**Background**

A city's postal operator delivers hot meals and groceries for local shops. Vans are slow and costly over the last two kilometres. It is tendering for a self-driving electric sidewalk delivery robot that customers open themselves. Depot mechanics will maintain the fleet.

**Goals**

- Carry 25 kg in at least 55 litres, including five flat pizza boxes, 420 mm square and 225 mm high together.
- Drive at 8 km/h and work 12 hours on a charge, moving a third of the time.
- Climb a 20% ramp. From 8 km/h, stop on it within 2 m without power.
- Come down a 90 mm kerb undamaged; cross a wet 25 mm lip from rest.
- Turn round on a 1.2 m footway.
- See all round while driving.
- Open for the customer within 3 s, and press no finger with more than 150 N.
- Let any passer-by stop it by hand.

**Constraints**

- At most 750 mm wide, 900 mm long and 850 mm high, plus a lit marker reaching at least 1.0 m.
- At least 50 mm of ground clearance; at most 85 kg empty.
- 36 V supply, to suit the depot's chargers.
- Rain, road salt and hose washing: drives and electrics to IP65.
- A person leaning on the body with 250 N must not shift or crack it.
- One person swaps the battery within five minutes.
- 200 robots a year, at a works cost of at most €9,000.

The maker has machining, sheet-metal, welding and assembly shops. Its regional suppliers offer plastics moulding and forming, printing, composites, casting, forging, extrusion, rubber, springs, coating and electronics.

The designer's answer:

## What the footway asks

I take 70 kg empty, so 95 kg laden. On 20% the weight pulls back with 95 × 9.81 × 0.196 = 183 N; rolling at 3% adds 28 N. The worst blow is one wheel striking a kerb. I set it at 4 kN, over four times the laden weight, to be confirmed by test.

## Six wheels, three points of support

| Choice | Taken | Weighed against it | Why that loses |
|---|---|---|---|
| Turning | Six fixed wheels, sides driven at different speeds | Four steered wheels | At 45° each takes 200·sin 45° + 58·cos 45° = 182 mm of width. At the 750 mm limit, two 40 mm arms leave 306 mm, too little for a 330 mm hull; steering drives add cost |
| Uneven ground | Two bogies and a pivoting rear axle | Six sprung arms | Six springs and pivots; three supports keep all tyres down with three pivots |
| Rear springing | Axle beam as a leaf spring | Rigid beam with coil springs | More pieces for the same job |
| Bay access | Lid hinged at the front | Sliding lid | It needs about 500 mm of run; the nose has 242 mm, or 344 mm at the length limit |

The axles stand 252 mm apart. A bogie swings 25° each way, so its wheels can differ by 252 × sin 25° = 106 mm, enough for the 90 mm kerb.

## Wheels that drive and brake without gears

Each 200 mm wheel holds a gearless 250 W motor, rated at 6 N m with a 22 N m peak.

- Ramp: 211 N × 0.1 m / 6 = 3.5 N m a wheel.
- Turning on the spot: the four end wheels scrub with 4 × 155 N × 0.7 × 0.252 m = 109 N m. Over the 601 mm track that is 182 N a side, or 6.1 N m a wheel, a short load well under the peak.
- Parking: six spring-applied brakes of 5.5 N m hold 330 N against 183 N.

The axle stands still and is hollow, so the motor cable leaves through it. Two 6003 bearings carry the hub. At the arm, 4 kN × 38.5 mm on the flatted, bored 17 mm section (377 mm³) gives 408 MPa, which asks for quenched and tempered 42CrMo4.

## Bogies and leaf

A rocker only rocks and takes blows, so it runs in plain composite bushes. The 4 kN acts 72.5 mm from the inner bush and the bushes are 28 mm apart: 10.4 kN on the outer one, or 22 MPa over 30 × 16 mm.

The rear leaf is 60 × 8 mm. At 1.5 kN a wheel its stress at the clamp is 1,500 × 255.5 / 640 = 599 MPa. From there it rolls onto the curved arms of its pivot block, whose 1,370 mm radius limits further bending. Polyurethane buffers end all three swings.

## A dry hull under a warm bay

The welded hull, 330 × 665 mm outside, holds battery, drivers and power board. A flat ring on its walls gives the deck's gasket an unbroken land. The battery slides in from the rear on acetal rails and meets a blind-mate socket; two screws hold its door.

The bay is a formed tub in an outer shell, with foam on three sides. It is 459 × 471 mm at the floor and widens upward by 3° a side, which also frees it from its tool. From the screw heads on the floor to the rim are 233 mm: five pizza boxes fit below the lid.

## A lid that lifts itself and stays locked

The lid needs an estimated 10.1 N m when shut. Two springs give 2 × 102 N × 41.5 mm = 8.5 N m. The 500 N actuator has a lever of at least 37 mm, or 18.6 N m, so it can lift the lid alone if a spring breaks. Its 61 mm at 25 mm/s take 2.4 s. A soft lip, 20 mm wide, forms the lid's front edge.

The lock's pull runs through striker, claw, dowel and block into a plate behind the liner. The servo only turns the claw. A keyed cord opens it without power.

## Pieces and processes at 200 a year

An injection mould for one large skin might cost €80,000, or €400 a robot in the first year. One-sided forming tools cost far less, and the €9,000 aim decides for them.

| Pieces | Material | Process | What it asks of the shape |
|---|---|---|---|
| Nose, skirt, bay shell, lid, hood cover | ASA | Thermoformed, routed | 3 mm sheet, draft, large radii |
| Liners | ABS | Thermoformed | Draft, round corners |
| Hatch, pod, cowl, bezel | PA12 | Sintered, painted | Openings for loose powder |
| Turret, lugs, ledges, latch case | ASA | Printed | A flat face to build on where possible |
| Hull, deck, tower, bulkhead | 5052 | Cut and bent | 3 mm throughout, straight bends |
| Hub shell and cover, 1,200 a year each | A356 | Gravity die-cast, turned | Draft; stock on seats |
| Rocker, pivot block, knuckle | 6061 | Milled | Outline and bore in one set-up |
| Axle, pivot and hinge shafts | 42CrMo4 | Turned, nickel plated | Ground seats on axle and hinge shaft |
| Rear leaf | Spring steel | Sawn flat, drilled | Constant section |
| Battery case | 6063 | Sawn extrusion | Constant section |
| Tyre | Natural rubber | Moulded | Parting round the tread |
| Gaskets, lid seal | Foam | Cut | Flat rings |

Motor sets, brakes, lidar, cameras, computer, cells, actuator, servo, connectors, bearings and bushes are bought.

## Leads, stop and sight

Each wheel's cable runs in a slack loop to a sealed plug outside the hull. The cargo section plugs itself in as it is lowered. The stop pad opens a wired loop that cuts the drives and lets the brakes fall in, without software. The lidar stands on a metal perch inside the turret and looks out above the shut lid.

## Putting it together, taking it apart

1. Weld and fit out the hull; mount bogies, rear axle and wheels.
2. Close the deck; set the nose's metal tower on it.
3. Fit skirt, nose and bulkhead; lower the cargo section.
4. Hang the lid; fit rear panel and turret; slide the battery in.

A tyre comes off once its wheel is off the arm and the hub cover is unscrewed. The leaf's dowel holes are reamed together with its block, so the two are replaced as a pair.

## Check against the brief

| Target | Verdict |
|---|---|
| 25 kg | To be tested |
| 55 litres, pizza boxes | Met: about 65 litres, the lid's dome included; five boxes fit, pushed to the front |
| 8 km/h | Met: it takes 212 rpm on 200 mm tyres; the motor's 250 W at 6 N m mean 250 / 6 × 9.55 = 398 rpm |
| 12 hours | Not met yet; with everything switched on all day it would miss: 1,260 Wh allow 105 W on average. Computer, sensors, radio and lamps can take 73 W, and rolling 28 N × 2.2 m/s / 3 = 21 W; 11 W are left for motor and converter losses, eyes and brake coils. A converter at 90% loses 73 / 0.9 − 73 = 8 W and the held coils take 6 × 1.8 W / 3 = 4 W, so nothing is left for motors and eyes. The cell block fills its case, so the computer idles at 15 W at most, with lidar and cameras off, while the robot waits at a shop or door; it drives off only once they see again. With 5 W for the radio and 10 W for the lamps, such a wait takes 30 W. I take six of the twelve hours as waits: (73 + 30) / 2 / 0.9 = 57 W with the converter's loss, and 82 W with rolling and coils. Of the 23 W left, motors at an assumed 65% lose 21 / 0.65 − 21 = 11 W, and the eyes have 12 W. Fully lit they would take 2 × 5 V × 1.65 A / 0.9 / 0.9 = 20 W with the losses of regulator and converter, so they stay dark during waits and take 10 W on average. The last 2 W go to the contactor's coil; nothing is in reserve for climbing, turning, controllers or ageing cells, so a thriftier computer or a larger cell block must come first. Whether the computer idles at 15 W and the charge lasts is to be measured over a full shift |
| 20% ramp | Met: 3.5 of 6 N m |
| Stop within 2 m | To be tested: (330 − 183) / 95 = 1.55 m/s², so 1.6 m plus the brakes' delay; 6 kg more would make it 1.84 m and leave 0.07 s for the delay; if they are slower, stronger brakes are needed |
| 90 mm kerb down | To be tested; travel is 106 mm |
| Wet 25 mm lip | To be tested; estimated limit 30 mm |
| Turn in 1.2 m | To be tested; about 1.0 m about the middle axle |
| View all round | Met at the lidar's height but for the 8 mm mast; low and close to the body it rests on four cameras and seven ultrasonic sensors, to be tested |
| Open in 3 s | Met: 0.1 s for the latch and 2.4 s for the lid |
| 150 N on a finger | To be tested; it rests on a motor current limit |
| Stop by hand | Not met yet: the pad on the hood is black and unmarked; it must be red on yellow (ISO 13850) |
| Size | Met: 659 × 798 × 768 mm of 750 × 900 × 850 mm |
| Marker | Met: lamp to 1.10 m, over 1.0 m |
| Clearance | Met, over 50 mm: 63 mm under the rear axle's bolts, about 61 mm under its middle when laden |
| 85 kg | To be weighed; 70 kg taken, up to 76 kg by estimate |
| 36 V | Met by the pack; charging at the depot to be tested |
| IP65 | Missed in the nose and the bay: body board, eye boards and radio unit stand behind open air slits and need sealed boxes, the latch servo a sealed type; the rest is to be tested. Against road salt the blackened leaf needs a coating |
| 250 N lean | Not met yet; cracking is to be tested, and lugs tie the nose's top to the bulkhead. Sideways, three evenly laden supports hold the empty robot with about 687 N × 0.2 m = 137 N m, against 250 N × 0.6 m = 150 N m at the lid's top: the rear axle needs a lock at standstill |
| Battery swap | To be tested; two screws |
| €9,000 | Not costed; all pieces must be priced before release; served by formed skins, bent sheet, sawn profiles and unsteered wheels |

These weak spots stay open. Laden and from rest, the rear axle climbs an estimated 50 mm dry, so full kerbs need a dropped crossing or a run-up. Turning scrubs the tyres. Drivers and fuses lie under the cargo section, which must come off first; the operator is to be asked whether that will do. At full swing and flex a rear tyre passes the skirt by an estimated 4 mm; the skirt must be set back there.

design.py (build123d, millimetres) builds the pieces and their assembly, and ends with product, the parts list, where each made piece names the folder of its shop programs. Its other words: bodies: what moves as one, the first standing still; joins: how the copies of a body hold; joints: a tree, each at 0 in the pose drawn; after: joints that move first; holds_by: the pair that keeps a setting, or hand, or load; stops: copies that meet at the end of a range; loops: pins that close a linkage; rolls: how it runs on the floor; springs: their two ends; cables: drawn only; order: each copy with the way it comes from, and how far; show: about six seconds of the product at work; along: threaded on before the wire is fixed; carries: the load of its use; yearly: how many are made in a year; spec: the ratings, loads, sizes and flows of such a product; drives: what moves each axis; tools: tool points with their payload; tolerances: datums, sizes and fits that matter, by piece. Part 1 of 5:

FILE: design.py
"""Six-wheeled sidewalk courier. It drives toward -y, +x is its left side, and the origin lies on the floor under the middle axle."""
from functools import cache
from math import atan2, cos, degrees, hypot, radians, sin, sqrt, tan

from build123d import *


SIDES = (1, -1)  # left, right
UP, DOWN, AHEAD, ASTERN, LEFT, RIGHT = (0, 0, 1), (0, 0, -1), (0, -1, 0), (0, 1, 0), (1, 0, 0), (-1, 0, 0)
ON = (Align.CENTER, Align.CENTER, Align.MIN)
UNDER = (Align.CENTER, Align.CENTER, Align.MAX)
CLEAR = {3: 3.4, 4: 4.5, 5: 5.5, 6: 6.6, 8: 9}  # clearance holes
TAP_DRILL = {3: 2.5, 4: 3.3, 5: 4.2, 6: 5, 8: 6.8, 10: 8.5}
CLINCH = {4: (5.4, 7.9, 2), 5: (6.4, 8.7, 2), 6: (8.7, 11, 4)}  # shank, body, height
BLIND = {5: (6.35, 7.1, 11.2), 6: (7.8, 7.8, 14.3)}  # closed-end clinch nuts: barrel, thread, length
STANDOFF_D, STANDOFF_H, PCB = 4.2, 10, 1.6
DOWEL_GRIP = 0.03  # a dowel's seat in aluminium is reamed so much under size
SHEET, PLATE, WALL = 3, 12, 3  # bent aluminium, cut plate, formed skin

# ---- Skin
HALF_W, SEAM_Y, FACE_Y, REAR_Y = 268, -114, -356, 428
SILL_Z, CREASE_Z, RIM_Z = 198, 257, 502
SEAM_GAP, FIT_GAP, BOND = 1, 0.2, 0.15  # each side of a seam; round a bonded insert; under what sits on a shell
LEAN, NOSE_TAPER, FACE_R = 3, 3, 1900
SILL_R, SHOULDER_R, BROW_R, CORNER_R = 50, 64, 46, 68
CROWN_R = 2200
HOOD = (1100, 130, 621)  # radius lengthwise, y and z of the apex
ROOF = (3000, 60, 600)
WINDOW = (412, 195, 24)  # width, height, corner radius
WINDOW_Z = 374
SIDE_WINDOW = [(-194, 508), (-167, 418), (-105, 418), (-105, 508)]
VENT, VENT_AT = (176, 22), (-214, 247)
ARCH_Y, ARCH_X, ARCH_W = 142, 248, 32  # notches in the sill between the wheels
PANEL, PANEL_Z, PANEL_R, PANEL_H = (408, 386, 260), 391, 45, 14  # width above, width below, height
BAR, BAR_V = (298, 38, 14), 59
NUMBER, NUMBER_AT = (88, 45, 7), (96, -17)
HATCH_X, HATCH_Z, HATCH_R, HATCH_GAP = 135, 240, 5, 2
GUIDE_T, GUIDE_W, GUIDE_PROUD, GUIDE_END = 10, 18, 1.5, 207
GUIDE_Z = RIM_Z - SEAM_GAP - GUIDE_T / 2
LIDAR_Y, LIDAR_D, LIDAR_Z, LIDAR_H, TURRET_Z, CAMERA_Z = -249, 100, 688, 80, 695, 616
TURRET = [(520, 122, -304, -178, 22), (600, 124, -314, -178, 22), (660, 119, -312, -178, 28), (TURRET_Z, 111, -305, -180, 36)]  # z, width, front, rear, rear corner
TURRET_WALL = 2
LIDAR_CORD, LIDAR_SEAL_Z, LIDAR_GROOVE, LIDAR_COLLAR = 3, 691.5, (104.8, 3.6), (109, 688.3)  # O-ring 100 x 3; groove: root, width; collar: outside, lower edge
HOOD_COVER = (110, -316, 25)  # half width, front, corner radius
LEDGE_LAP = 10  # the ledges under the face window and the hood's cover reach so far to each side of the seam
GUARD_W, GUARD_LAP = 20, (10, 2)  # the lid's soft front edge; its bonding flange: width, thickness
DRAIN_SLOT, DRAIN_SLOTS = (24, 4), (-120, 0, 120)  # in the rear panel's lower rim
BEZEL, BEZEL_Z, BEZEL_Y = (54, 94, 18), 606, -319
HINGE_Y, HINGE_Z, BARREL_R, COWL_X, KNUCKLE_W = -165, 596, 30, 98.5, 50
POD_AT, POD_SLOPE, POD = (174, -298, 566), 25, (58, 108, 24)
MAST_AT, MAST_RAKE, MAST_D, MAST_L = (-287, -62, 455), 9, 8, 570
FLAG, FLAG_T = [(-9, 0), (9, 0), (42, 28), (42, 175), (28, 175), (-9, 140)], 12

# ---- Motor wheel: z runs outward along the axle from the tyre's middle, +x points to the axle's flat
HALF_TRACK, AXLE_PITCH, WHEEL_R, TYRE_W = 300.5, 252, 100, 58
RIM_R, RIM_Z0, FLANGE_R, MAGNET_R = 75, 22, 79, 66
TYRE_BORE_R = RIM_R - 2  # stretched on by 2.7%, the tyre grips with 75 N m and can be renewed
AXLE_D, AXLE_END, AXLE_FLAT, AXLE_BORE, AXLE_DEPTH, LEAD_D, LEAD_Z = 17, -79, 7, 10, 77, 8, -6
MOTOR_CABLE, CORES_D, CORE_D = 7, 5.5, 2.2  # 3 x 1.5 + 8 x 0.14 mm2: over the sheath, over the eleven cores, one phase core
AXLE = [(8, AXLE_END), (8.5, AXLE_END + 0.5), (8.5, -11), (11, -11), (11, -1), (10.02, -1), (10.02, 14.5), (9.5, 15), (8.5, 15), (8.5, 24.5), (8, 25)]  # the journals are h6 and slide into the bearings
KEY, KEY_Z, KEY_FLOOR = (14, 6), 7, 6.5  # DIN 6885 A 6 x 6 x 14
SHELL_OUTSIDE = [(74.5, -RIM_Z0), (RIM_R, -21.5), (RIM_R, RIM_Z0), (FLANGE_R, RIM_Z0), (FLANGE_R, 25), (78, 26), (68, 26), (62, 24.5), (36, 24.5), (24, 29), (0, 29)]
SHELL_BORE = [(67, -RIM_Z0), (MAGNET_R, -20.5), (MAGNET_R, 14), (63, 14)]
HUB_SEAT = 34.98 / 2  # bearing 6003, N7
SHELL_SEAT = [(18, 15), (HUB_SEAT, 15.5), (HUB_SEAT, 25), (14.5, 25), (14.5, 26)]
SHELL_ROOM = [(61, 20, 2), (26, 20, 2), (24, 15)]
HEXAGON, HEXAGON_END = 43, 18.5  # across the flats of the bearing's boss, which drive the brake's disc
COVER_OUTSIDE = [(22, -31.5), (28, -26), (78, -26), (FLANGE_R, -25), (FLANGE_R, -RIM_Z0)]
COVER_SPIGOT, COVER_GROOVE = 65.95, (64.4, -20.3, -17.65)  # O-ring 128 x 2
COVER_SEAT = [(18, -11), (HUB_SEAT, -11.5), (HUB_SEAT, -21), (15, -21), (15, -30), (12, -30), (12, -31.5)]  # bearing 6003, seal 17 x 30 x 7
COVER_ROOM = [(61, -15.5), (60, -21.5, 2), (25, -21.5, 2), (23, -11)]
COVER_PCD, COVER_HOLES = 141, 6
STATOR_BORE, STACK, COIL_END = 90, 24, 2.5
CARRIER = [(10.5, -1), (40, -1), (40, -STACK / 2), (STATOR_BORE / 2 - 0.5, -STACK / 2), (STATOR_BORE / 2, 0.5 - STACK / 2), (STATOR_BORE / 2, STACK / 2), (47, STACK / 2), (47, 14), (10.5, 14), (10, 13.5), (10, -0.5)]
HALL_Z = -STACK / 2 - COIL_END
BRAKE_BORE, BRAKE_D, BRAKE_Z, BRAKE_PCD, WEB_HOLE = 32, 84, 3, 52, 10  # the brake lies in the carrier, round its hub
HALL = (43, 59.5, 88)  # inner and outer radius, angle
HALL_R, HALL_STEP, HALL_NOTCH = 58, 40, (2.4, 4.4)  # three Hall latches in TO-92S stand in widened slot mouths and face the magnets; 3 slots are 240 electrical degrees
CAP, CAP_R, CAP_GAP, CAP_FLOOR, CAP_HOLES = (30, 62, 40), 12, 1, 13, (38, 20)  # height, width, length; screw pitch across and along
ARM_X, ARM_T = 222, 40
CAP_Z = ARM_X + ARM_T / 2 - HALF_TRACK

# ---- Suspension
HULL_X = 165
PIVOT_Y, PIVOT_Z, BOGIE_SWING = -AXLE_PITCH / 2, 158, 25
DROP = PIVOT_Z - WHEEL_R
SHAFT_D, SHAFT_HALF, CROSS_TUBE = 25, 263.5, (30, 2)  # bar ground to h6; tube and its wall
# A rocker only rocks, and takes blows: it runs in two flanged composite bushes 30 x 34 x 16. A kerb puts 10 kN on the outer one, which bears 58 kN.
BOSS_R, PIVOT_BUSH, BUSH_WALL, END_PLAY = 36, (30, 16), 2, 0.1
ROCKER_SEAT, THRUST_D, THRUST_T, FLANGE_NOSE = PIVOT_BUSH[0] + 2 * BUSH_WALL, 42, 6, 52
FLANGE_BORE = SHAFT_D + 0.06  # 25 E8; the shaft is in both flanges, and lines them up on their sealant, before their screws are set
PIVOT_FLANGE = [(13, -2.5), (16.5, -2.5), (17, -2), (17, 0), (31, 0), (31, 13), (30, 14), (19, 14), (19, FLANGE_NOSE - 0.5), (18.5, FLANGE_NOSE), (13, FLANGE_NOSE), (FLANGE_BORE / 2, FLANGE_NOSE - 0.5), (FLANGE_BORE / 2, -2)]
JOURNAL_R, COLLAR_BACK, COLLAR_FACE, SLEEVE_END = PIVOT_BUSH[0] / 2 - 0.02, HULL_X + FLANGE_NOSE - ARM_X, -BUSH_WALL - END_PLAY, ARM_T + BUSH_WALL + END_PLAY  # 30 f7; from the rocker's inner face
SLEEVE_OUTSIDE = [(JOURNAL_R - 0.5, SLEEVE_END), (JOURNAL_R, SLEEVE_END - 0.5), (JOURNAL_R, COLLAR_FACE), (THRUST_D / 2, COLLAR_FACE), (THRUST_D / 2, COLLAR_BACK)]
SLEEVE_BORE = [(13, COLLAR_BACK), (FLANGE_BORE / 2, COLLAR_BACK + 0.5), (FLANGE_BORE / 2, SLEEVE_END)]
FLANGE_PCD = 48
POST_X, POST_H, BUFFER_D, BUFFER_H, STOP_ALONG = 186, 50, 25, 25, 90
LIMITER, SILL_HOLE = (6.4, 10, WALL), 10.2  # steel rings in the skin carry the screws' and the buffers' loads to the posts
STOP, STOP_THREAD = (10.5, 20, 40), (23, 28)  # sleeve: bore, outside, length; M10: thread, drilled
STOP_UP = (SILL_Z - BUFFER_H - STOP[1] / 2 - PIVOT_Z - STOP_ALONG * sin(radians(BOGIE_SWING))) / cos(radians(BOGIE_SWING))
BUFFER_Y = round(STOP_ALONG * cos(radians(BOGIE_SWING)) - STOP_UP * sin(radians(BOGIE_SWING)))
# The rear beam is a leaf spring on a central pivot, 98 N/mm at each wheel. From 1.5 kN it lies down on its block, whose curve holds it to 600 MPa: 20 mm and 2.5 kN off a 100 mm kerb.
BEAM_Z, BEAM_SWING, BEAM_W, LEAF_W, LEAF_T, LEAF_EDGE, SEAT_T = 98, 7, CAP[1], 60, 8, 3, 18
LEAF_TOP = WHEEL_R - SEAT_T
SADDLE_H, SADDLE_FLAT, SADDLE_HALF, SADDLE_R, SADDLE_TIP, BLOCK_BORE = 2 * (BEAM_Z - LEAF_TOP), 45, 150, 1370, 7, 18  # flanged bushes 16 x 18
LEAF_PITCH, LEAF_THREAD, LEAF_DOWEL, CLAMP_PLATE = (36, 34), (19, 23), (8, 20), (64, LEAF_W, 6)  # M8: thread, drilled
BEAM_STOP_X, CHANNEL, BRACKET_L, BRACKET_CUT = 235, (40, 40, 4), 90, 60  # the buffers over the axle caps hang from channels: width, height, wall
BEAM_STOP_Z = round(BEAM_Z + (WHEEL_R + CAP[0] - BEAM_Z) / cos(radians(BEAM_SWING)) + (BEAM_STOP_X + BUFFER_D / 2) * tan(radians(BEAM_SWING)) + BUFFER_H, 1)
HANGER_Y, HANGER_SCREWS = BEAM_W / 2 + 1.2, (-140, -35, 35, 140)
HANGER_SPAN, HANGER_THREAD = 2 * (HANGER_Y + PLATE), (15, 18)  # M6: thread, drilled
PIN = [(10.5, -4), (11, -3.5), (11, 0), (7.98, 0), (7.98, HANGER_SPAN - 0.5), (7.48, HANGER_SPAN)]

# ---- Hull and deck
FLOOR_Z, BOW_Y, KEEL_Y, KNEE_Z, STERN_Y, DECK_X = 125, -300, -250, 160, 365, 210
WALL_TOP = SILL_Z + WALL + POST_H
FLANGE_Z = WALL_TOP + SHEET
GASKET, GASKET_SET, SPACER_HOLE = 2.3, 1.6, 12.5  # closed-cell EPDM sponge, as cut and as squeezed; the screws clamp through washers that lie in it
DECK_Z = FLANGE_Z + GASKET_SET + SHEET
DECK_Y = (BOW_Y - 22, STERN_Y + 23)
POSTS_Y = (-285, PIVOT_Y - BUFFER_Y, PIVOT_Y + BUFFER_Y, 170, 335)
RIM_SCREWS = [(s * x, y) for x, y in ((110, BOW_Y - 13), (POST_X, -135), (POST_X, 70), (62, STERN_Y + 13)) for s in SIDES]
SOCKETS_Y, SOCKET_Z, SOCKET_HOLE = (PIVOT_Y + 54, PIVOT_Y - 54, 205), 178, 16.3  # for the front, middle and rear wheels' plugs
SWITCH_AT, BREATHERS, DRAIN_AT = (-146, 150), [(s * 146, 226) for s in SIDES], (0, 130)
RIB = (30, 12)  # width at the floor and at the rim; one stands behind each leg of a stop bracket
SONAR_D, SONAR_Z, BOW_SONARS, STERN_SONAR_X = 16, 180, (-120, 0, 120), 146
BOARD, BOARD_HOLES = (150, 94), (140, 84)
DRIVER_AT, POWER_AT, WALL_DRIVER_AT = (79, -22), (-79, -22), (110, 194)  # x, y on the floor; y, z on both walls
DRIVER_PORTS = {"supply": (0, 36), "A": (45, 36), "B": (-45, 36), "signals A": (45, -36), "signals B": (-45, -36), "bus in": (-6, -40), "bus out": (7, -40)}  # where the leads plug in
POWER_PORTS = {"battery": (50, 36), "contactor": (10, 36), "converter": (-30, 36), "charger": (-55, 36), "driver 1": (50, -36), "driver 2": (10, -36), "driver 3": (30, -36), "loom": (-15, -36), "bus": (-42, -36), "coil": (-12, 22),
               "resistor": (36, 22), "manager": (-62, 17), **{f"sonar {n}": (-62, 9 * n - 37) for n in range(1, 6)}}
BODY_PORTS = {"loom": (54, -34), "computer": (-50, -44), "actuator": (-20, -45), "cargo": (56, -5), "eye 1": (-52, 45), "eye 2": (-34, 45), "sonar 1": (2, 45), "sonar 2": (18, 45), "stop": (33, 45), "speaker": (47, 45)}
EYE_PORT = (0, -65)
CONTACTOR_AT, CONVERTER_AT, SOCKET_Y, CHARGER_AT = (78, 58), (-78, 58), 66, (0, -22)
RESISTOR, RESISTOR_Y, RESISTOR_FEET = (180, 60, 20), -200, [(s * 80, 0) for s in SIDES]  # the hull's floor is its heat sink
CASE, CASE_Z, CASE_L, CASE_WALL, END_T = (224, 82, 6), 187, 268, 3, 4  # battery case: width, height, corner radius
CASE_END = STERN_Y + GASKET_SET
CASE_PORTS, DOOR, DOOR_SCREWS = (211, 69), (270, 106, 8), (125, 170)
RAIL_X, RAIL_Y, RAIL_L, RAIL_PITCH, RAIL_RAMP = 105, 230, 255, 200, 45
CASE_GROOVE, CASE_GROOVE_Z, RAIL_PLAY = (4, 6, 1), 16, 0.5  # a tongue on each rail holds the battery down; its groove: depth, width, corner radius; over the case's bottom
SERVICE, SERVICE_OPENING = (168, -89, 358, 12), (138, -66, 330, 10)  # the deck's cover and what it closes: half width, front, rear, corner radius
SERVICE_SCREWS, CARGO_SCREWS = [(x, -78) for x in (-130, 0, 130)], [*[(s * 153, y) for y in (25, 180, 335) for s in SIDES], (0, 345)]
CARGO_Z = DECK_Z + GASKET_SET + SHEET
LOOM_AT = (-62, -160)

# ---- Nose frame and lid drive
TOWER_X, TOWER_Y, SHELF_Z, TOWER_FOOT, TOWER_LIP = 108, (-306, -121), 500, 28, 30
TRAY_X, TRAY_Y, TRAY_H = 165, (-312, -121), 14  # the shelf catches what passes the hinge's gaps, and sheds it at its ends
COLLAR, COLLAR_Y, COLLAR_STEP = (88, 39), -230, 1  # length and width of the upstand round the actuator and the leads
COLLAR_WINGS, WINGS_Y = (80, 35), -209  # where it passes round the lid's springs
ANTENNA_AT, ANTENNA_STUD = (-136, -255), 12
LUG_AT, LUG_W, LUG_L = (190, 548), 24, 40
TOWER_SCREWS = [(s * 124, y) for y in (-280, -150) for s in SIDES]
SHELF_SCREWS = [(s * 90, -280) for s in SIDES]
BULKHEAD_Y, BULKHEAD_TOP, BULKHEAD_SCREWS, BULKHEAD_Z = -117, 562, [(s * 140, -101) for s in SIDES], 544
BLOCK_X, BLOCK_SCREWS, COWL_SCREW = 86, (-172, -136), (-138, 590)
PERCH_X, PERCH_Y, PERCH_FOOT, STAY_WINDOW = 34, (-281, -187), 24, (40, 642)  # window: width, top
PERCH_SCREWS = [(s * 20, y) for y in (-295, -173) for s in SIDES]
LIDAR_SCREWS, TURRET_SCREWS = [(s * 22, LIDAR_Y + k * 16) for k in SIDES for s in SIDES], [(s * 20, 662) for s in SIDES]
FACE_Y0, FACE_SCREWS, EYE, EYE_HOLES, EYE_X = -325, [(s * 70, -284) for s in SIDES], (164, 144), (140, 120), 83
COMPUTER_AT, RADIO_AT, BODY_BOARD_AT = (-215, 380), (-255, 340), (-226, 433)  # y, z on the tower's legs
BODY_BOARD, BODY_HOLES = (140, 110), (130, 100)
CARGO_SOCKET, CARGO_SOCKET_Z = (60, 26, 26), 303  # width, height, depth; it opens upward, and the cargo section plugs itself in as it is lowered
CARGO_PLUG = (BULKHEAD_Y + CARGO_SOCKET[2] / 2, CARGO_SOCKET_Z + CARGO_SOCKET[1] / 2 + 7)  # y, z of its base
LID_SWING, CRANK_L, CRANK_RISE, CRANK_T, HINGE_D, CRANK_PIN = 75, 50, 35, 10, 14, 5
CRANK_TIP = (HINGE_Y - CRANK_L * cos(radians(CRANK_RISE)), HINGE_Z + CRANK_L * sin(radians(CRANK_RISE)))
RAM_FOOT = (-212, 288)
RAM_L = hypot(CRANK_TIP[0] - RAM_FOOT[0], CRANK_TIP[1] - RAM_FOOT[1])
RAM_STROKE = RAM_L - hypot(HINGE_Y - CRANK_L * cos(radians(CRANK_RISE - LID_SWING)) - RAM_FOOT[0], HINGE_Z + CRANK_L * sin(radians(CRANK_RISE - LID_SWING)) - RAM_FOOT[1])
# Two springs beside the actuator carry the lid: 2 x 102 N and 8.4 of its 10.1 N m when it is shut, 2 x 45 N and 3.4 of 3.8 N m when it is open.
SPRING_X, SPRING_D, SPRING_WIRE, SPRING_COILS, SPRING_FREE = 28, 14, 2, 100, 216
HOOK_SLEEVE, HOOK_GROOVE = (6.1, 10, 16), (8, 2.5)  # bore, outside, length; root, width
SPRING_L = RAM_L - HOOK_SLEEVE[1] - SPRING_WIRE
FORK_X, FORK_SCREWS = 12, [(0, RAM_FOOT[0] + k * 22) for k in SIDES]
FORK = (2 * (FORK_X + SHEET), 40, 62)  # a channel: width, height, length
TIE, TIE_THREAD = (280, 60, 15), (8, 11)  # the bar under the deck that leads the actuator's force into the tower; M5: thread, drilled
TIE_SCREWS = FORK_SCREWS + [(x, RAM_FOOT[0]) for x, _ in TOWER_SCREWS[:2]]
HOOK_Z = SPRING_X - FORK[0] / 2
KNUCKLE_X = BLOCK_X + PLATE + 1.3 + KNUCKLE_W / 2
TAIL_W, TAIL_T, TAIL_L, TAIL_SCREWS = 20, 18, 215, (115, 200)
LID_RAIL_T, LID_RAIL_ENDS = 10, (105, 470)  # from the hinge

# ---- Cargo section
FOAM, FOAM_Y, FOAM_Z = (370, 95), 145, (336, 440)
FOAM_T, LINER_FRONT, LINER_EDGE, LINER_R = 20, -97, 8, 28
LID_RIM_Z, DOME_Y, SEAL_T, SEAL_W = 511, (-97, 340), 10, 10  # impregnated soft PU foam: 3 kPa when squeezed by 3 mm, 19 N m at the hinge
# The lock bears 1 kN: striker - claw - dowel - block - two M5 screws - a plate behind the liner. The servo only turns the claw.
LATCH_AT, LATCH_SWING, CLAW_T, CLAW_PLAY, CLAW_EYE = (384, 455), 35, 4, 0.3, (-8, -20)
CLAW_DOWEL, DRIVE_R, DRIVE_HOLE = (6, 16), 9, 6.5  # the heads of two screws in the servo's horn lie loosely in the claw
LATCH_BLOCK, LATCH_Z, LATCH_BOLTS, CASE_SCREWS = (12, 74, 40), 435, (30, -14), [(-30, -13), (-30, -34)]  # thickness, height, depth; its middle; up the wall; up the wall and out of it
LATCH_PLATE, STRIKER_PLATE = (200, 90, 8), (240, 56, 8)  # width, height, corner radius
STRIKER_W, STRIKER_T, SHIM_T, STRIKER_HEEL, STRIKER_SCREWS = 60, 4, 1, 350, [(s * 18, 370) for s in SIDES]
SENSOR, SENSOR_GAP, LOCKED_AT = (6.5, 16), 0.7, (-15.5, -24)  # it sees the claw's tail when the claw is home
LID_SENSOR, SHUT_GAP, SHUT_AT = (32, 20, 8), 1.5, (-16, 486)  # it sees the striker while the lid lies on its seal, 3 to 4 mm high; x, z of its coil
FOOT_SCREWS, MAST_SCREW_Z = (-32, 8), -4


# ======== Sketch helpers
def facing(point, way, along=None):
    """A place whose z points along `way`."""
    return Plane(origin=point, z_dir=way, x_dir=along).location


def across(x):
    """The plane x = const, with y to the right and z up."""
    return Plane.YZ.offset(x)


def athwart(y):
    """The plane y = const, with x to the right and z up; its normal points ahead."""
    return Plane.XZ.offset(-y)


def outline(points, radius=0, plane=Plane.XY):
    """A closed polygon; a point's third number is its own corner radius."""
    turn = sum(a[0] * b[1] - a[1] * b[0] for a, b in zip(points, [*points[1:], points[0]]))
    with BuildSketch(plane) as sketch:
        Polygon(*[p[:2] for p in points[::1 if turn > 0 else -1]], align=None)
        for p in points:
            if r := (p[2] if len(p) > 2 else radius):
                fillet(sketch.vertices().sort_by_distance((*p[:2], 0))[0], r)
    return sketch.sketch


def mirrored(half):
    """A half outline, completed about x = 0."""
    return [*half, *[(-p[0], *p[1:]) for p in half[::-1] if p[0]]]


def lathe_section(points):
    return outline(points, plane=Plane.XZ)


def turned(points):
    with BuildPart() as part:
        revolve(lathe_section(points), Axis.Z)
    return part.part


def bent_section(middle, t, plane):
    """The edge of a sheet that follows the line `middle`, bent to an inner radius of one thickness."""
    points = [Vector(p) for p in middle]
    ways = [(b - a).normalized() for a, b in zip(points, points[1:])]
    faces = {1: [], -1: []}
    for point, before, after in zip(points, [ways[0], *ways], [*ways, ways[-1]]):
        mitre, turn = Vector(UP).cross(before + after) / (1 + before.dot(after)), before.cross(after).Z
        for side, face in faces.items():
            corner = point + mitre * side * t / 2
            face.append((corner.X, corner.Y, 0 if abs(turn) < 1e-9 else t if turn * side > 0 else 2 * t))
    return outline(faces[1] + faces[-1][::-1], plane=plane)


def rods(d, places, depth):
    """Cylinders that run from each place down its z: the holes of a pattern."""
    with BuildPart() as part:
        with Locations(*places):
            Cylinder(d / 2, depth, align=UNDER)
    return part.part


def drilled(d, places, depth, angle=118):
    """Blind holes that end in the drill's point."""
    with BuildPart() as part:
        with Locations(*places):
            add(turned([(0, 0), (d / 2, 0), (d / 2, -depth), (0, -depth - d / 2 / tan(radians(angle / 2)))]))
    return part.part


def tapped(d, places, thread, depth):
    """Blind tapped holes: the thread at its major diameter, the tap drill below it."""
    with BuildPart() as part:
        with Locations(*places):
            Cylinder(d / 2, thread, align=UNDER)
            Cylinder(TAP_DRILL[d] / 2, depth, align=UNDER)
    return part.part


def grid(at, pitch):
    return [(at[0] + i * pitch[0] / 2, at[1] + j * pitch[1] / 2) for i in SIDES for j in SIDES]


def ring_of(d, count, start=0):
    return [(d / 2 * cos(radians(start + 360 * k / count)), d / 2 * sin(radians(start + 360 * k / count))) for k in range(count)]


def on_level(points, z, way=UP):
    return [facing((x, y, z), way) for x, y in points]


def on_wall(points, y, way=ASTERN):
    return [facing((x, y, z), way) for x, z in points]


def on_side(points, x, side):
    return [facing((x, y, z), (side, 0, 0)) for y, z in points]


# ======== The skin's bodies; `inset` gives the same body that much further in
def flank(side, inset=0, lean=LEAN, taper=0):
    """The plane of a side wall, its normal outward."""
    normal = Vector(side * cos(radians(lean)), 0, -sin(radians(lean))).rotate(Axis.Z, -side * taper)
    return Plane(origin=(side * HALF_W, SEAM_Y, RIM_Z), z_dir=normal, x_dir=Vector(UP).cross(normal)).offset(-inset)


def transom(inset=0, lean=LEAN, z=RIM_Z):
    """The plane of the rear wall, its normal outward and its origin at height z."""
    return Plane((0, REAR_Y + (z - RIM_Z) * tan(radians(lean)), z), x_dir=(-1, 0, 0), z_dir=(0, cos(radians(lean)), -sin(radians(lean)))).offset(-inset)


def flank_x(z, inset=0):
    return HALF_W + (z - RIM_Z) * tan(radians(LEAN)) - inset / cos(radians(LEAN))


@cache
def crown(roof, inset=0):
    """All that lies under a roof that is curved both ways."""
    along, apex_y, apex_z = roof
    axis = Axis((0, apex_y, apex_z - along), (1, 0, 0))
    with BuildSketch(athwart(apex_y)) as section:
        with Locations((0, apex_z - CROWN_R)):
            Circle(CROWN_R - inset)
        with Locations((0, apex_z + 10)):
            Rectangle(700, 700, align=(Align.CENTER, Align.MAX), mode=Mode.INTERSECT)
    with BuildPart() as part:
        revolve(section.sketch.rotate(axis, -50), axis, 100)
    return part.part


@cache
def nose_body(inset=0):
    with BuildPart() as part:
        with Locations((0, -230, SILL_Z + inset)):
            Box(640, 320, 500, align=ON)
        add(crown(HOOD, inset), mode=Mode.INTERSECT)
        for side in SIDES:
            split(bisect_by=flank(side, inset, taper=NOSE_TAPER), keep=Keep.BOTTOM)
        for height, radius in ((1, SHOULDER_R), (-1, SILL_R)):
            fillet([e for e in part.edges() if e.bounding_box().size.Y > 200 and height * (e.center().Z - WINDOW_Z) > 0], radius - inset)
        with Locations((0, FACE_Y + FACE_R, WINDOW_Z)):
            Cylinder(FACE_R - inset, 800, mode=Mode.INTERSECT)
        fillet(part.faces().sort_by(Axis.Y)[0].edges(), BROW_R - inset)
    return part.part


def plan_block(inset, lean, z0, z1):
    """The cargo section's plan between two heights; it runs on past the seam."""
    with BuildPart() as part:
        with Locations((0, SEAM_Y - 50, z0)):
            Box(640, 700, z1 - z0, align=(Align.CENTER, Align.MIN, Align.MIN))
        for wall in (flank(1, inset, lean), flank(-1, inset, lean), transom(inset, lean)):
            split(bisect_by=wall, keep=Keep.BOTTOM)
        fillet([e for e in part.edges() if e.center().Y > 300 and e.bounding_box().size.Z > 10], CORNER_R - inset)
    return part.part


def plan_outline(inset, front, z, lean=LEAN):
    """The cargo section's plan at height z."""
    inset = inset / cos(radians(lean)) - (z - RIM_Z) * tan(radians(lean))
    return [(HALF_W - inset, front), (HALF_W - inset, REAR_Y - inset)]


@cache
def bay_body(inset=0):
    with BuildPart() as part:
        add(plan_block(inset, LEAN, SILL_Z + inset, RIM_Z + 20))
        fillet([e for e in part.faces().sort_by(Axis.Z)[0].edges() if e.center().Y > 0], SILL_R - inset)
    return part.part


@cache
def lid_body(inset=0):
    with BuildPart() as part:
        add(plan_block(inset, -LEAN, RIM_Z - 20, 700))
        add(crown(ROOF, inset), mode=Mode.INTERSECT)
        fillet([e for e in part.faces().sort_by(Axis.Z)[-1].edges() if e.center().Y > 0], SHOULDER_R - inset)
    return part.part


def tub_block(inset, lean, z0, z1, front, rear):
    """A drafted block inside the insulation, with four round corners."""
    with BuildPart() as part:
        with Locations((0, 150, z0)):
            Box(640, 700, z1 - z0, align=ON)
        ends = [Plane((0, y, RIM_Z), z_dir=(0, way * cos(radians(lean)), -sin(radians(lean)))).offset(-inset) for way, y in ((-1, front), (1, rear))]
        for wall in (*[flank(side, WALL + FOAM_T + inset, lean) for side in SIDES], *ends):
            split(bisect_by=wall, keep=Keep.BOTTOM)
        fillet([e for e in part.edges() if e.bounding_box().size.Z > 10], CORNER_R - WALL - FOAM_T - inset)
    return part.part


@cache
def liner_body(inset=0):
    with BuildPart() as part:
        add(tub_block(inset, LEAN, CARGO_Z + inset, RIM_Z + 10, LINER_FRONT, REAR_Y - (WALL + FOAM_T) / cos(radians(LEAN))))
        fillet(part.faces().sort_by(Axis.Z)[0].edges(), LINER_R - inset)
        rim = RIM_Z - SEAM_GAP + inset
        with Locations((0, 155, rim)):
            Box(600, 610, 30 - inset, align=ON)
        fillet(part.faces().filter_by(Plane.XY).filter_by_position(Axis.Z, rim - 0.1, rim + 0.1)[0].inner_wires()[0].edges(), WALL + inset)
    return part.part


@cache
def lid_liner_body(inset=0):
    with BuildPart() as part:
        rim = LID_RIM_Z + WALL - inset
        add(plan_block(WALL + inset, -LEAN, RIM_Z - 20, rim))
        fillet([e for e in part.faces().sort_by(Axis.Z)[-1].edges() if e.center().Y > 0], 2 * WALL - inset)
        add(tub_block(inset, -LEAN, RIM_Z, HINGE_Z - BARREL_R - inset, *DOME_Y))
        fillet(part.faces().sort_by(Axis.Z)[-1].edges(), LINER_R - inset)
        fillet(part.faces().filter_by(Plane.XY).filter_by_position(Axis.Z, rim - 0.1, rim + 0.1)[0].inner_wires()[0].edges(), WALL + inset)
    return part.part


def panel_outline(inset=0, plane=Plane.XY):
    top, bottom, height = PANEL
    return outline(mirrored([(bottom / 2 - inset, inset - height / 2), (top / 2 - inset, height / 2 - inset)]), PANEL_R - inset, plane)


@cache
def panel_body(inset=0):
    with BuildPart() as part:
        extrude(panel_outline(inset - 3, Plane.XY.offset(-30)), amount=30 + PANEL_H - inset, taper=6)
        fillet(part.faces().sort_by(Axis.Z)[-1].edges(), PANEL_H - 2 - inset)
    return part.part


def turret_section(row, inset=0):
    z, width, front, rear, corner = row
    return outline(mirrored([(width / 2 - inset, front + inset, 50 - inset), (width / 2 - inset, rear - inset, corner - inset)]), plane=Plane.XY.offset(z))


def hump(plane, inset=0):
    """The hinge's barrel, running down to the lid behind it."""
    with BuildSketch(plane) as sketch:
        with Locations((HINGE_Y, HINGE_Z)):
            Circle(BARREL_R - inset)
        with Locations((BULKHEAD_Y - 6, HINGE_Z - 2)):
            Circle(6 - inset)
        make_hull()
    return sketch.sketch


# ======== Nose
def window_outline(gap=0, plane=Plane.XY):
    return outline(mirrored([(WINDOW[0] / 2 - gap, WINDOW_Z + k * (WINDOW[1] / 2 - gap)) for k in (-1, 1)]), WINDOW[2] - gap, plane)


def side_window_outline(plane, gap=0):
    with BuildSketch(plane) as sketch:
        add(outline(SIDE_WINDOW, 7))
        if gap:
            offset(amount=-gap)
    return sketch.sketch


def vent_outline(plane, gap=0):
    with BuildSketch(plane) as sketch:
        with Locations(VENT_AT):
            SlotOverall(VENT[0] - 2 * gap, VENT[1] - 2 * gap)
    return sketch.sketch


HOOD_EDGE = HINGE_Y - 27


def hood_cover_outline(plane=Plane.XY):
    (half_width, front, radius), bay = HOOD_COVER, PERCH_X + 10  # the bay for the lidar's perch lies under the turret
    half = [(half_width - FIT_GAP, front + FIT_GAP, radius - FIT_GAP), (half_width - FIT_GAP, HOOD_EDGE), (bay, HOOD_EDGE), (bay, PERCH_Y[0] - 6, 12)]
    return outline(mirrored(half), plane=plane)


def hood_opening(plane=Plane.XY):
    """For the hood's cover and the hinge."""
    reach = KNUCKLE_X + KNUCKLE_W / 2 + 2
    return outline(mirrored([HOOD_COVER, (HOOD_COVER[0], HOOD_EDGE, 1), (reach, HOOD_EDGE, 8), (reach, SEAM_Y + 20, 0)]), plane=plane)


def belly_opening(plane):
    """The hull passes through the floor of the nose."""
    return outline(mirrored([(HULL_X + 9, SILL_Z - 20, 0), (HULL_X + 9, SILL_Z + WALL + 1, 10.5)]), plane=plane)


CHIN, CHIN_H = 29, 10  # the chin's edge is trimmed square, so far behind the face


def chin_outline(plane=Plane.XY):
    with BuildSketch(plane) as sketch:
        with Locations((0, FACE_Y + FACE_R)):
            Circle(FACE_R - CHIN)
        with Locations((0, FACE_Y)):
            Rectangle(2 * HULL_X + 6, 70, align=(Align.CENTER, Align.MIN), mode=Mode.INTERSECT)
        fillet(sketch.vertices(), 5.5)
    return sketch.sketch


def nose_notch(plane):
    """The front half of the notch at the seam."""
    return outline([(SEAM_Y - y, SILL_Z + z, r) for y, z, r in ((-24, -25, 0), (-24, 52, 0), (-5.5, 52, 0), (4, 13, 30), (28, -11, 0), (28, -25, 0))], plane=plane)


def sill_opening(plane=Plane.XY):
    """The hull passes through the floor of the skirt; at its front is the rear half of the notch."""
    seam, edge = SEAM_Y + SEAM_GAP, HULL_X + 2
    return outline(mirrored([(ARCH_X, seam - 20, 0), (ARCH_X, seam - 0.5, 0), (ARCH_X - 36, seam + 16, 20), (edge, seam + 16, 6), (edge, STERN_Y + 3, 6)]), plane=plane)


def arch_outline(side, plane=Plane.XY):
    return outline([(side * (ARCH_X - 40), ARCH_Y - ARCH_W / 2 - 6), (side * (ARCH_X + 4), ARCH_Y), (side * (ARCH_X - 40), ARCH_Y + ARCH_W / 2 + 6)], 5.5, plane)


NOSE_SCREWS = [(s * POST_X, y) for y in POSTS_Y[:2] for s in SIDES]
SKIRT_SCREWS = [(s * POST_X, y) for y in POSTS_Y[2:] for s in SIDES]
POD_LEAD = (POD_AT[0], POD_AT[1] + 12)


def make_nose():
    with BuildPart() as part:
        add(nose_body())
        add(nose_body(WALL), mode=Mode.SUBTRACT)
        split(bisect_by=athwart(SEAM_Y - SEAM_GAP), keep=Keep.TOP)
        extrude(window_outline(plane=athwart(FACE_Y + 40)), amount=60, mode=Mode.SUBTRACT)
        extrude(hood_opening(Plane.XY.offset(500)), amount=120, mode=Mode.SUBTRACT)
        extrude(belly_opening(athwart(SEAM_Y)), amount=SEAM_Y - FACE_Y, mode=Mode.SUBTRACT)
        extrude(chin_outline(Plane.XY.offset(SILL_Z)), amount=CHIN_H, mode=Mode.SUBTRACT)
        extrude(nose_notch(across(0)), amount=HALF_W, both=True, mode=Mode.SUBTRACT)
        for x in (200, -280):
            extrude(side_window_outline(across(x)), amount=80, mode=Mode.SUBTRACT)
            extrude(vent_outline(across(x)), amount=80, mode=Mode.SUBTRACT)
        add(rods(SILL_HOLE, on_level(NOSE_SCREWS, SILL_Z + 5), 10), mode=Mode.SUBTRACT)
        add(rods(16, on_level([POD_LEAD], 560), 50), mode=Mode.SUBTRACT)
    return part.part


def make_hood_cover():
    """The flush panel round the turret; its seam runs from the cowl's ends to its front."""
    with BuildPart() as part:
        extrude(hood_cover_outline(Plane.XY.offset(500)), amount=120)
        add(crown(HOOD), mode=Mode.INTERSECT)
        add(crown(HOOD, WALL), mode=Mode.SUBTRACT)
    return part.part


HOOD_LEDGE_AT, HOOD_LEDGE_L = Location((0, -314, 516.6), (20.5, 0, 0)), 130  # its flat back follows the hood's slope from under the cover's front edge


def make_hood_ledge():
    """Bonded under the hood, it takes the cover's edge; it is built on its back."""
    half_width, _, radius = HOOD_COVER
    with BuildPart() as part:
        with BuildSketch():
            for lap, mode in ((LEDGE_LAP, Mode.ADD), (-LEDGE_LAP, Mode.SUBTRACT)):
                add(outline(mirrored([(half_width + lap, -lap, radius + lap), (half_width + lap, HOOD_LEDGE_L)])), mode=mode)
        extrude(amount=10)
        add(HOOD_LEDGE_AT.inverse() * crown(HOOD, WALL + BOND), mode=Mode.INTERSECT)
    return part.part


def make_left_lug():
    """Bonded under the hood and screwed to the bulkhead, it holds the top of the nose."""
    (x, z), rear = LUG_AT, BULKHEAD_Y - SHEET
    with BuildPart() as part:
        extrude(outline([(rear, z - 8), (rear, z + 50), (rear - LUG_L, z + 50), (rear - LUG_L, z + 14), (rear - 18, z - 8)], plane=across(x)), amount=LUG_W / 2, both=True)
        add(nose_body(WALL), mode=Mode.INTERSECT)
        add(rods(3.3, on_wall([LUG_AT], rear), 16), mode=Mode.SUBTRACT)
    return part.part


def make_right_lug():
    with BuildPart() as part:
        add(mirror(make_left_lug(), Plane.YZ, mode=Mode.PRIVATE))
    return part.part


def make_face_window():
    with BuildPart() as part:
        with Locations((0, FACE_Y + FACE_R, WINDOW_Z)):
            Cylinder(FACE_R, 400)
            Cylinder(FACE_R - WALL, 400, mode=Mode.SUBTRACT)
        extrude(window_outline(FIT_GAP, athwart(FACE_Y + 40)), amount=60, mode=Mode.INTERSECT)
    return part.part


LEDGE_TILT, LEDGE_T = 4, 4  # its flat back follows the face's curve


def ledge_place(side):
    return facing((0, FACE_Y + WALL + LEDGE_T, WINDOW_Z), AHEAD, LEFT) * Rot(Y=side * LEDGE_TILT)


def make_left_ledge():
    """Half of the frame that is bonded behind the nose's opening, and takes the window's edge; it is built on its back."""
    with BuildPart() as frame:
        extrude(window_outline(-LEDGE_LAP, athwart(FACE_Y + 40)), amount=60)
        extrude(window_outline(LEDGE_LAP, athwart(FACE_Y + 40)), amount=60, mode=Mode.SUBTRACT)
        add(nose_body(WALL + BOND), mode=Mode.INTERSECT)
        split(bisect_by=across(FIT_GAP))
    with BuildPart() as part:
        add(ledge_place(1).inverse() * frame.part)
        split(bisect_by=Plane.XY)
    return part.part


def make_right_ledge():
    with BuildPart() as part:
        add(mirror(make_left_ledge(), Plane.YZ, mode=Mode.PRIVATE))
    return part.part


def nose_patch(shape, outer, inner):
    """A piece of the nose's left wall between two depths."""
    with BuildPart() as part:
        extrude(shape, amount=80)
        add(nose_body(outer), mode=Mode.INTERSECT)
        add(nose_body(inner), mode=Mode.SUBTRACT)
    return part.part


SIDE_CAMERA = (251, -152, 468)
VENT_SONAR = (-148, VENT_AT[1])
SPEAKER, SPEAKER_AT = (88, 24, 16), (-234, VENT_AT[0] - 35, VENT_AT[1])


def make_left_window():
    """The dark window behind which a camera looks sideways."""
    x, y, z = SIDE_CAMERA
    with BuildPart() as part:
        add(nose_patch(side_window_outline(across(200), FIT_GAP), 0, 6))
        add(nose_patch(side_window_outline(across(200), -5), WALL, 5.5))  # bonding lip
        with Locations((x, y, z)):
            Box(11, 24, 40, align=(Align.MIN, Align.CENTER, Align.CENTER))
        split(bisect_by=athwart(BULKHEAD_Y - SHEET - 0.5), keep=Keep.TOP)
        add(rods(14.5, on_side([(y, z)], x, -1), 30), mode=Mode.SUBTRACT)
        add(rods(2.3, on_side([(y, z + k * 14.5) for k in SIDES], x, -1), 10), mode=Mode.SUBTRACT)
    return part.part


def make_right_window():
    with BuildPart() as part:
        add(mirror(make_left_window(), Plane.YZ, mode=Mode.PRIVATE))
    return part.part


def make_left_vent():
    """The low dark slot: air slits for the computer, and a seat for an ultrasonic sensor."""
    with BuildPart() as part:
        add(nose_patch(vent_outline(across(200), FIT_GAP), 0, 7))
        add(nose_patch(vent_outline(across(200), -4), WALL, 5.5))  # bonding lip
        add(rods(SONAR_D + 4, on_side([VENT_SONAR], 238, -1), 11))
        add(rods(SONAR_D, on_side([VENT_SONAR], 230, -1), 40), mode=Mode.SUBTRACT)
        with BuildSketch(across(200)):
            with Locations((VENT_AT[0] - 14, VENT_AT[1])):
                with GridLocations(42, 6, 3, 3):
                    SlotOverall(38, 3)
        extrude(amount=80, mode=Mode.SUBTRACT)
    return part.part


def make_right_vent():
    """Its front slits are the loudspeaker's grille."""
    with BuildPart() as part:
        add(mirror(make_left_vent(), Plane.YZ, mode=Mode.PRIVATE))
        with BuildPart():
            with BuildSketch(across(SPEAKER_AT[0])):
                with Locations(SPEAKER_AT[1:]):
                    RectangleRounded(*SPEAKER[:2], 5)
                    RectangleRounded(SPEAKER[0] - 6, SPEAKER[1] - 6, 2, mode=Mode.SUBTRACT)
            extrude(amount=-20)
            add(nose_body(WALL + 1), mode=Mode.INTERSECT)
    return part.part


def bezel_outline(y, inset=0):
    with BuildSketch(athwart(y)) as sketch:
        with Locations((0, BEZEL_Z)):
            RectangleRounded(BEZEL[0] - 2 * inset, BEZEL[1] - 2 * inset, BEZEL[2] - inset)
    return sketch.sketch


def make_turret():
    with BuildPart() as part:
        loft([turret_section(row) for row in TURRET])
        fillet(part.faces().sort_by(Axis.Z)[-1].edges(), 3)
        with BuildPart() as foot:
            extrude(outline(mirrored([(62, TURRET[0][2] - 4, 52), (80, HINGE_Y - 36, 5)]), plane=Plane.XY.offset(500)), amount=120)
            add(crown(HOOD, -3), mode=Mode.INTERSECT)
            fillet(foot.faces().sort_by(Axis.Z)[-1].edges(), 1.2)
        extrude(turret_section((500, *TURRET[0][1:]), TURRET_WALL), amount=30, mode=Mode.SUBTRACT)
        with BuildPart(mode=Mode.SUBTRACT):
            loft([turret_section(row, TURRET_WALL) for row in TURRET])
            split(bisect_by=Plane.XY.offset(TURRET_Z - TURRET_WALL), keep=Keep.BOTTOM)
        add(crown(HOOD, -BOND), mode=Mode.SUBTRACT)
        chamfer(min(part.faces(), key=lambda face: face.bounding_box().min.Z - face.area / 1e4).outer_wire().edges(), 0.6)
        add(rods(11, on_wall(TURRET_SCREWS, PERCH_Y[1], AHEAD), 8))
        add(rods(CLEAR[4], on_wall(TURRET_SCREWS, PERCH_Y[1], AHEAD), 20), mode=Mode.SUBTRACT)
        add(rods(8.5, on_wall(TURRET_SCREWS, PERCH_Y[1] + 5, AHEAD), 20), mode=Mode.SUBTRACT)
        add(rods(LIDAR_COLLAR[0], on_level([(0, LIDAR_Y)], TURRET_Z - TURRET_WALL), TURRET_Z - TURRET_WALL - LIDAR_COLLAR[1]))
        add(rods(LIDAR_D + 0.6, on_level([(0, LIDAR_Y)], TURRET_Z + 1), 8), mode=Mode.SUBTRACT)
        with Locations((0, LIDAR_Y, LIDAR_SEAL_Z)):
            Cylinder(LIDAR_GROOVE[0] / 2, LIDAR_GROOVE[1], mode=Mode.SUBTRACT)
        extrude(bezel_outline(BEZEL_Y, 5), amount=-20, mode=Mode.SUBTRACT)
        with Locations((0, PERCH_Y[1] + 8, HINGE_Z + 25)):
            Box(CRANK_T + 6, 16, 80, align=UNDER, mode=Mode.SUBTRACT)  # the crank's way
    return part.part


BEZEL_BACK = BEZEL_Y + 14
CAMERA_FEET = [(s * 14.5, 0) for s in SIDES]
BEZEL_SCREW, BEZEL_SEAT = [(0, 580)], BEZEL_Y + 4.2


def make_camera_bezel():
    """Closes the turret's front and carries the camera; one screw holds its post to the lidar's perch."""
    with BuildPart() as part:
        extrude(bezel_outline(BEZEL_BACK + 2), amount=BEZEL_BACK + 2 - BEZEL_Y, taper=6)
        loft([turret_section(row) for row in TURRET], mode=Mode.SUBTRACT)
        extrude(bezel_outline(BEZEL_BACK, 5 + FIT_GAP), amount=BEZEL_BACK - BEZEL_Y)
        extrude(bezel_outline(BEZEL_Y, 8), amount=-2, mode=Mode.SUBTRACT)
        add(rods(14, on_wall(BEZEL_SCREW, PERCH_Y[0]), PERCH_Y[0] - BEZEL_BACK))
        add(rods(CLEAR[4], on_wall(BEZEL_SCREW, PERCH_Y[0]), 40), mode=Mode.SUBTRACT)
        add(rods(8, on_wall(BEZEL_SCREW, BEZEL_SEAT), 5), mode=Mode.SUBTRACT)
        add(rods(14.5, on_wall([(0, CAMERA_Z)], BEZEL_BACK), 20), mode=Mode.SUBTRACT)
        add(rods(2.3, on_wall([(0, CAMERA_Z + z) for z, _ in CAMERA_FEET], BEZEL_BACK), 9), mode=Mode.SUBTRACT)
    return part.part


COWL_SCREWS = [(s * (BLOCK_X + PLATE / 2), COWL_SCREW[0]) for s in SIDES]


def make_hinge_cowl():
    with BuildPart() as part:
        for inset, mode in ((0, Mode.ADD), (2.5, Mode.SUBTRACT)):
            with BuildSketch(across(0)):
                add(hump(Plane.XY, inset))
                add(outline([(HINGE_Y - BARREL_R + inset, HINGE_Z), (HINGE_Y - BARREL_R - 4 + inset, BULKHEAD_TOP + 1 - inset), (BULKHEAD_Y - inset, BULKHEAD_TOP + 1 - inset), (BULKHEAD_Y - inset, HINGE_Z - 2)]))
            extrude(amount=COWL_X, both=True, mode=mode)
        with BuildPart(mode=Mode.SUBTRACT):
            add(crown(HOOD, -BOND))
            split(bisect_by=athwart(HINGE_Y), keep=Keep.TOP)
        extrude(turret_section((500, *TURRET[1][1:]), -0.6), amount=150, mode=Mode.SUBTRACT)
        with BuildPart():
            add(rods(12, on_level(COWL_SCREWS, COWL_SCREW[1], DOWN), 40))
            extrude(hump(across(0), 1), amount=COWL_X, both=True, mode=Mode.INTERSECT)
        add(rods(CLEAR[4], on_level(COWL_SCREWS, COWL_SCREW[1] - 1, DOWN), 40), mode=Mode.SUBTRACT)
        add(rods(8.2, on_level(COWL_SCREWS, COWL_SCREW[1] + 4, DOWN), 40), mode=Mode.SUBTRACT)
    return part.part


POD_PLACE = Location(POD_AT, (POD_SLOPE, 0, 0))
PAD = (40, 92, 12)

def make_pod():
    """The pod on the hood that carries the stop pad."""
    with BuildPart() as part:
        with BuildSketch(Plane(POD_PLACE)):
            RectangleRounded(POD[0], POD[1], 20)
        extrude(amount=-POD[2])
        for end, radius in ((0, 10), (-1, 3)):
            fillet(part.faces().filter_by(Plane(POD_PLACE)).sort_by(Axis.Z)[end].edges(), radius)
        with BuildSketch(Plane(POD_PLACE).offset(-POD[2] + 4)):
            with Locations((0, 4)):
                RectangleRounded(POD[0] - 22, POD[1] - 40, 14)
        extrude(amount=-40)
        add(crown(HOOD, -BOND), mode=Mode.SUBTRACT)
        with BuildSketch(Plane(POD_PLACE)):
            RectangleRounded(PAD[0] + 2 * FIT_GAP, PAD[1] + 2 * FIT_GAP, 13 + FIT_GAP)
        extrude(amount=-PAD[2] - BOND, mode=Mode.SUBTRACT)
        with BuildSketch(Plane(POD_PLACE)):
            with Locations((0, 4)):
                RectangleRounded(POD[0] - 32, POD[1] - 50, 9)
        extrude(amount=-80, mode=Mode.SUBTRACT)
    return part.part


# ======== Skirt and cargo section
def hatch_outline(plane, gap=0):
    return outline(mirrored([(HATCH_X + gap, SILL_Z - 20, 0), (HATCH_X + gap, HATCH_Z + gap, HATCH_R + gap)]), plane=plane)


def make_skirt():
    with BuildPart() as part:
        add(bay_body())
        add(bay_body(WALL), mode=Mode.SUBTRACT)
        split(bisect_by=athwart(SEAM_Y + SEAM_GAP), keep=Keep.BOTTOM)
        split(bisect_by=Plane.XY.offset(CREASE_Z - SEAM_GAP), keep=Keep.BOTTOM)
        floor = Plane.XY.offset(SILL_Z - 5)
        for opening in (sill_opening(floor), *[arch_outline(side, floor) for side in SIDES]):
            extrude(opening, amount=60, mode=Mode.SUBTRACT)
        extrude(hatch_outline(athwart(REAR_Y), HATCH_GAP), amount=70, mode=Mode.SUBTRACT)
        add(rods(SILL_HOLE, on_level(SKIRT_SCREWS, SILL_Z + 5), 10), mode=Mode.SUBTRACT)
    return part.part


REAR_PLACE = transom(z=PANEL_Z).location
REAR_LEAD, REAR_PORT = REAR_PLACE * Location((0, BAR_V, 0)), 48  # for the rear camera
BAR_SCREWS, BAR_SEAT = [(s * 128, BAR_V) for s in SIDES], 10
BAR_NUTS = [REAR_PLACE * Pos(*at, 0) for at in BAR_SCREWS]
RELEASE_AT = REAR_PLACE * Pos(48, BAR_V, 0)  # behind the bar
MAST_PLACE = Location(MAST_AT, (-MAST_RAKE, 0, 0))
FOOT_PLANE = Plane((-flank_x(MAST_AT[2]), *MAST_AT[1:]), z_dir=flank(-1).z_dir, x_dir=flank(-1).x_dir)
FOOT_HOLES = [FOOT_PLANE.location * Location((-v * tan(radians(MAST_RAKE)), v, 0)) for v in FOOT_SCREWS]
FOOT_LEAD = FOOT_PLANE.location * Location((20 * tan(radians(MAST_RAKE)), -20, 0))
BAY_HOLES = [(REAR_PORT, [REAR_LEAD]), (16.25, [RELEASE_AT]), (6, BAR_NUTS), (CLEAR[4], [*FOOT_HOLES, FOOT_LEAD])]


def make_bay_shell():
    with BuildPart() as part:
        add(bay_body())
        add(bay_body(WALL), mode=Mode.SUBTRACT)
        split(bisect_by=athwart(SEAM_Y + SEAM_GAP), keep=Keep.BOTTOM)
        split(bisect_by=Plane.XY.offset(CREASE_Z + SEAM_GAP), keep=Keep.TOP)
        split(bisect_by=Plane.XY.offset(GUIDE_Z - GUIDE_T / 2 - BOND), keep=Keep.BOTTOM)
        for d, places in BAY_HOLES:
            add(rods(d, [at * Pos(Z=1) for at in places], 6), mode=Mode.SUBTRACT)
    return part.part


def bar_outline(plane=Plane.XY, gap=0):
    return outline(mirrored([(BAR[0] / 2 - gap, BAR_V + k * (BAR[1] / 2 - gap)) for k in (-1, 1)]), BAR[2] - gap, plane)


def drain_slots():
    with BuildSketch() as sketch:
        with Locations(*[(x, -PANEL[2] / 2) for x in DRAIN_SLOTS]):
            Rectangle(DRAIN_SLOT[0], 30)
    return sketch.sketch


def make_rear_panel():
    """The rain that runs off the lid and behind it leaves by the slots in its lower rim."""
    with BuildPart() as part:
        add(panel_body())
        add(panel_body(WALL), mode=Mode.SUBTRACT)
        split(bisect_by=Plane.XY, keep=Keep.TOP)
        extrude(bar_outline(), amount=PANEL_H, mode=Mode.SUBTRACT)
        extrude(drain_slots(), amount=DRAIN_SLOT[1], mode=Mode.SUBTRACT)
    return part.part


CUP_DEPTH, CUP_WALL, CUP_LEAD_Z = 15, 1.6, -8


def make_camera_cup():
    """Bonded in the shell behind the rear camera, it keeps rain and fingers out; the lead is sealed in its side."""
    r = REAR_PORT / 2 - FIT_GAP
    with BuildPart() as part:
        add(turned([(0, -CUP_DEPTH), (r, -CUP_DEPTH, 2), (r, 0), (r + 5, 0), (r + 5, CUP_WALL), (r - CUP_WALL, CUP_WALL), (r - CUP_WALL, CUP_WALL - CUP_DEPTH), (0, CUP_WALL - CUP_DEPTH)]))
        add(rods(4, on_side([(0, CUP_LEAD_Z)], -r, -1), 5), mode=Mode.SUBTRACT)
    return part.part


def make_rear_rail():
    """Between the light guides, it closes the gap of shell and liner behind the rear panel."""
    with BuildPart() as part:
        Box(2 * (GUIDE_END - FIT_GAP), GUIDE_W, GUIDE_T)
    return part.part


def make_rear_bar():
    """The dark bar; the rear camera looks through its middle."""
    with BuildPart() as part:
        extrude(bar_outline(Plane.XY.offset(PANEL_H), FIT_GAP), amount=-WALL)
        with Locations((0, BAR_V, PANEL_H - WALL)):
            Box(40, 24, 9, align=UNDER)
        add(rods(14, on_level(BAR_SCREWS, PANEL_H), PANEL_H - 1))
        add(rods(CLEAR[4], on_level(BAR_SCREWS, PANEL_H), PANEL_H), mode=Mode.SUBTRACT)
        add(rods(8, on_level(BAR_SCREWS, PANEL_H), PANEL_H - BAR_SEAT), mode=Mode.SUBTRACT)
        add(rods(14.5, on_level([(0, BAR_V)], PANEL_H), 20), mode=Mode.SUBTRACT)
        add(rods(2.3, on_level([(s * 14.5, BAR_V) for s in SIDES], PANEL_H - WALL - 9, DOWN), 10), mode=Mode.SUBTRACT)
    return part.part


def make_number_plate():
    with BuildPart() as part:
        with BuildSketch():
            RectangleRounded(*NUMBER)
        extrude(amount=2)
    return part.part


def make_light_guide():
    """The lit strip under the lid; the right one is the left one turned over."""
    (x, front), (_, rear) = plan_outline(-GUIDE_PROUD, SEAM_Y + SEAM_GAP, GUIDE_Z)
    r = CORNER_R + GUIDE_PROUD
    with BuildPart() as part:
        with BuildSketch():
            add(outline([(0, front), (x, front), (x, rear, r), (0, rear)]))
            add(outline([(0, front), (x - GUIDE_W, front), (x - GUIDE_W, rear - GUIDE_W, r - GUIDE_W), (0, rear - GUIDE_W)]), mode=Mode.SUBTRACT)
            split(bisect_by=across(GUIDE_END))
        extrude(amount=GUIDE_T / 2, both=True)
    return part.part


def rim_corners(inset, front):
    return mirrored([(HALF_W - inset, front, 5), (HALF_W - inset, REAR_Y - inset, CORNER_R - inset)])


def liner_edge(plane=Plane.XY):
    return outline(rim_corners(LINER_EDGE, SEAM_Y + SEAM_GAP), plane=plane)


LATCH_WALL = transom(WALL + FOAM_T, z=LATCH_Z)  # the liner's outer face; its x runs to the robot's right
LATCH_X = (CLAW_T + LATCH_BLOCK[0]) / 2 + CLAW_PLAY
LATCH_POINTS, LEAD_POINT, CORD_POINT = [(-LATCH_X, v) for v in LATCH_BOLTS], (38, -14), (0, 0)
LATCH_HOLES, (LATCH_LEAD, LATCH_CORD) = [[LATCH_WALL.location * Pos(*p, 0) for p in points] for points in (LATCH_POINTS, (LEAD_POINT, CORD_POINT))]
LINER_HOLES = [(CLEAR[5], LATCH_HOLES), (8, [LATCH_LEAD]), (CLEAR[4], [LATCH_CORD])]


def make_liner():
    with BuildPart() as part:
        add(liner_body())
        add(liner_body(WALL), mode=Mode.SUBTRACT)
        extrude(liner_edge(Plane.XY.offset(RIM_Z + 5)), amount=-300, mode=Mode.INTERSECT)
        add(rods(7, on_level(CARGO_SCREWS, DECK_Z + 15), 20), mode=Mode.SUBTRACT)
        for d, places in LINER_HOLES:
            add(rods(d, [at * Pos(Z=1) for at in places], 6), mode=Mode.SUBTRACT)
    return part.part


def backing_plate(size, middle, holes):
    with BuildPart() as part:
        with BuildSketch():
            with Locations(middle):
                RectangleRounded(*size)
            for d, points in holes:
                with Locations(*points):
                    Circle(d / 2, mode=Mode.SUBTRACT)
        extrude(amount=SHEET)
    return part.part


def make_latch_plate():
    """Bonded behind the liner, it spreads the pull on the lock. Its holes are wide, so that lead and cord touch only the liner."""
    return backing_plate(LATCH_PLATE, (0, 5), [(CLINCH[5][0], LATCH_POINTS), (22, [LEAD_POINT]), (10, [CORD_POINT])])


HOLDER_W, HOLDER_H, HOLDER_T = 68, 36, 4


def make_plug_holder():
    """Bonded on the liner's front wall; the plug hangs under its floor."""
    y, z = CARGO_PLUG
    with BuildPart() as part:
        extrude(outline([(y - 10, z), (y + 20, z), (y + 20, z + HOLDER_H), (y + 10, z + HOLDER_H), (y - 10, z + HOLDER_T)], plane=across(0)), amount=HOLDER_W / 2, both=True)
        add(liner_body(), mode=Mode.SUBTRACT)
        with Locations((0, y, z + HOLDER_T)):
            Box(HOLDER_W - 2 * HOLDER_T, 20, HOLDER_H, align=ON, mode=Mode.SUBTRACT)
        with BuildSketch(Plane.XY.offset(z)):
            with Locations((0, y)):
                SlotOverall(28, 12)
                with Locations(*TWO_FEET):
                    Circle(CLEAR[4] / 2)
        extrude(amount=HOLDER_T, mode=Mode.SUBTRACT)
    return part.part


def make_foam_panel():
    with BuildPart() as part:
        with BuildSketch():
            RectangleRounded(*FOAM, 8)
        extrude(amount=FOAM_T)
    return part.part
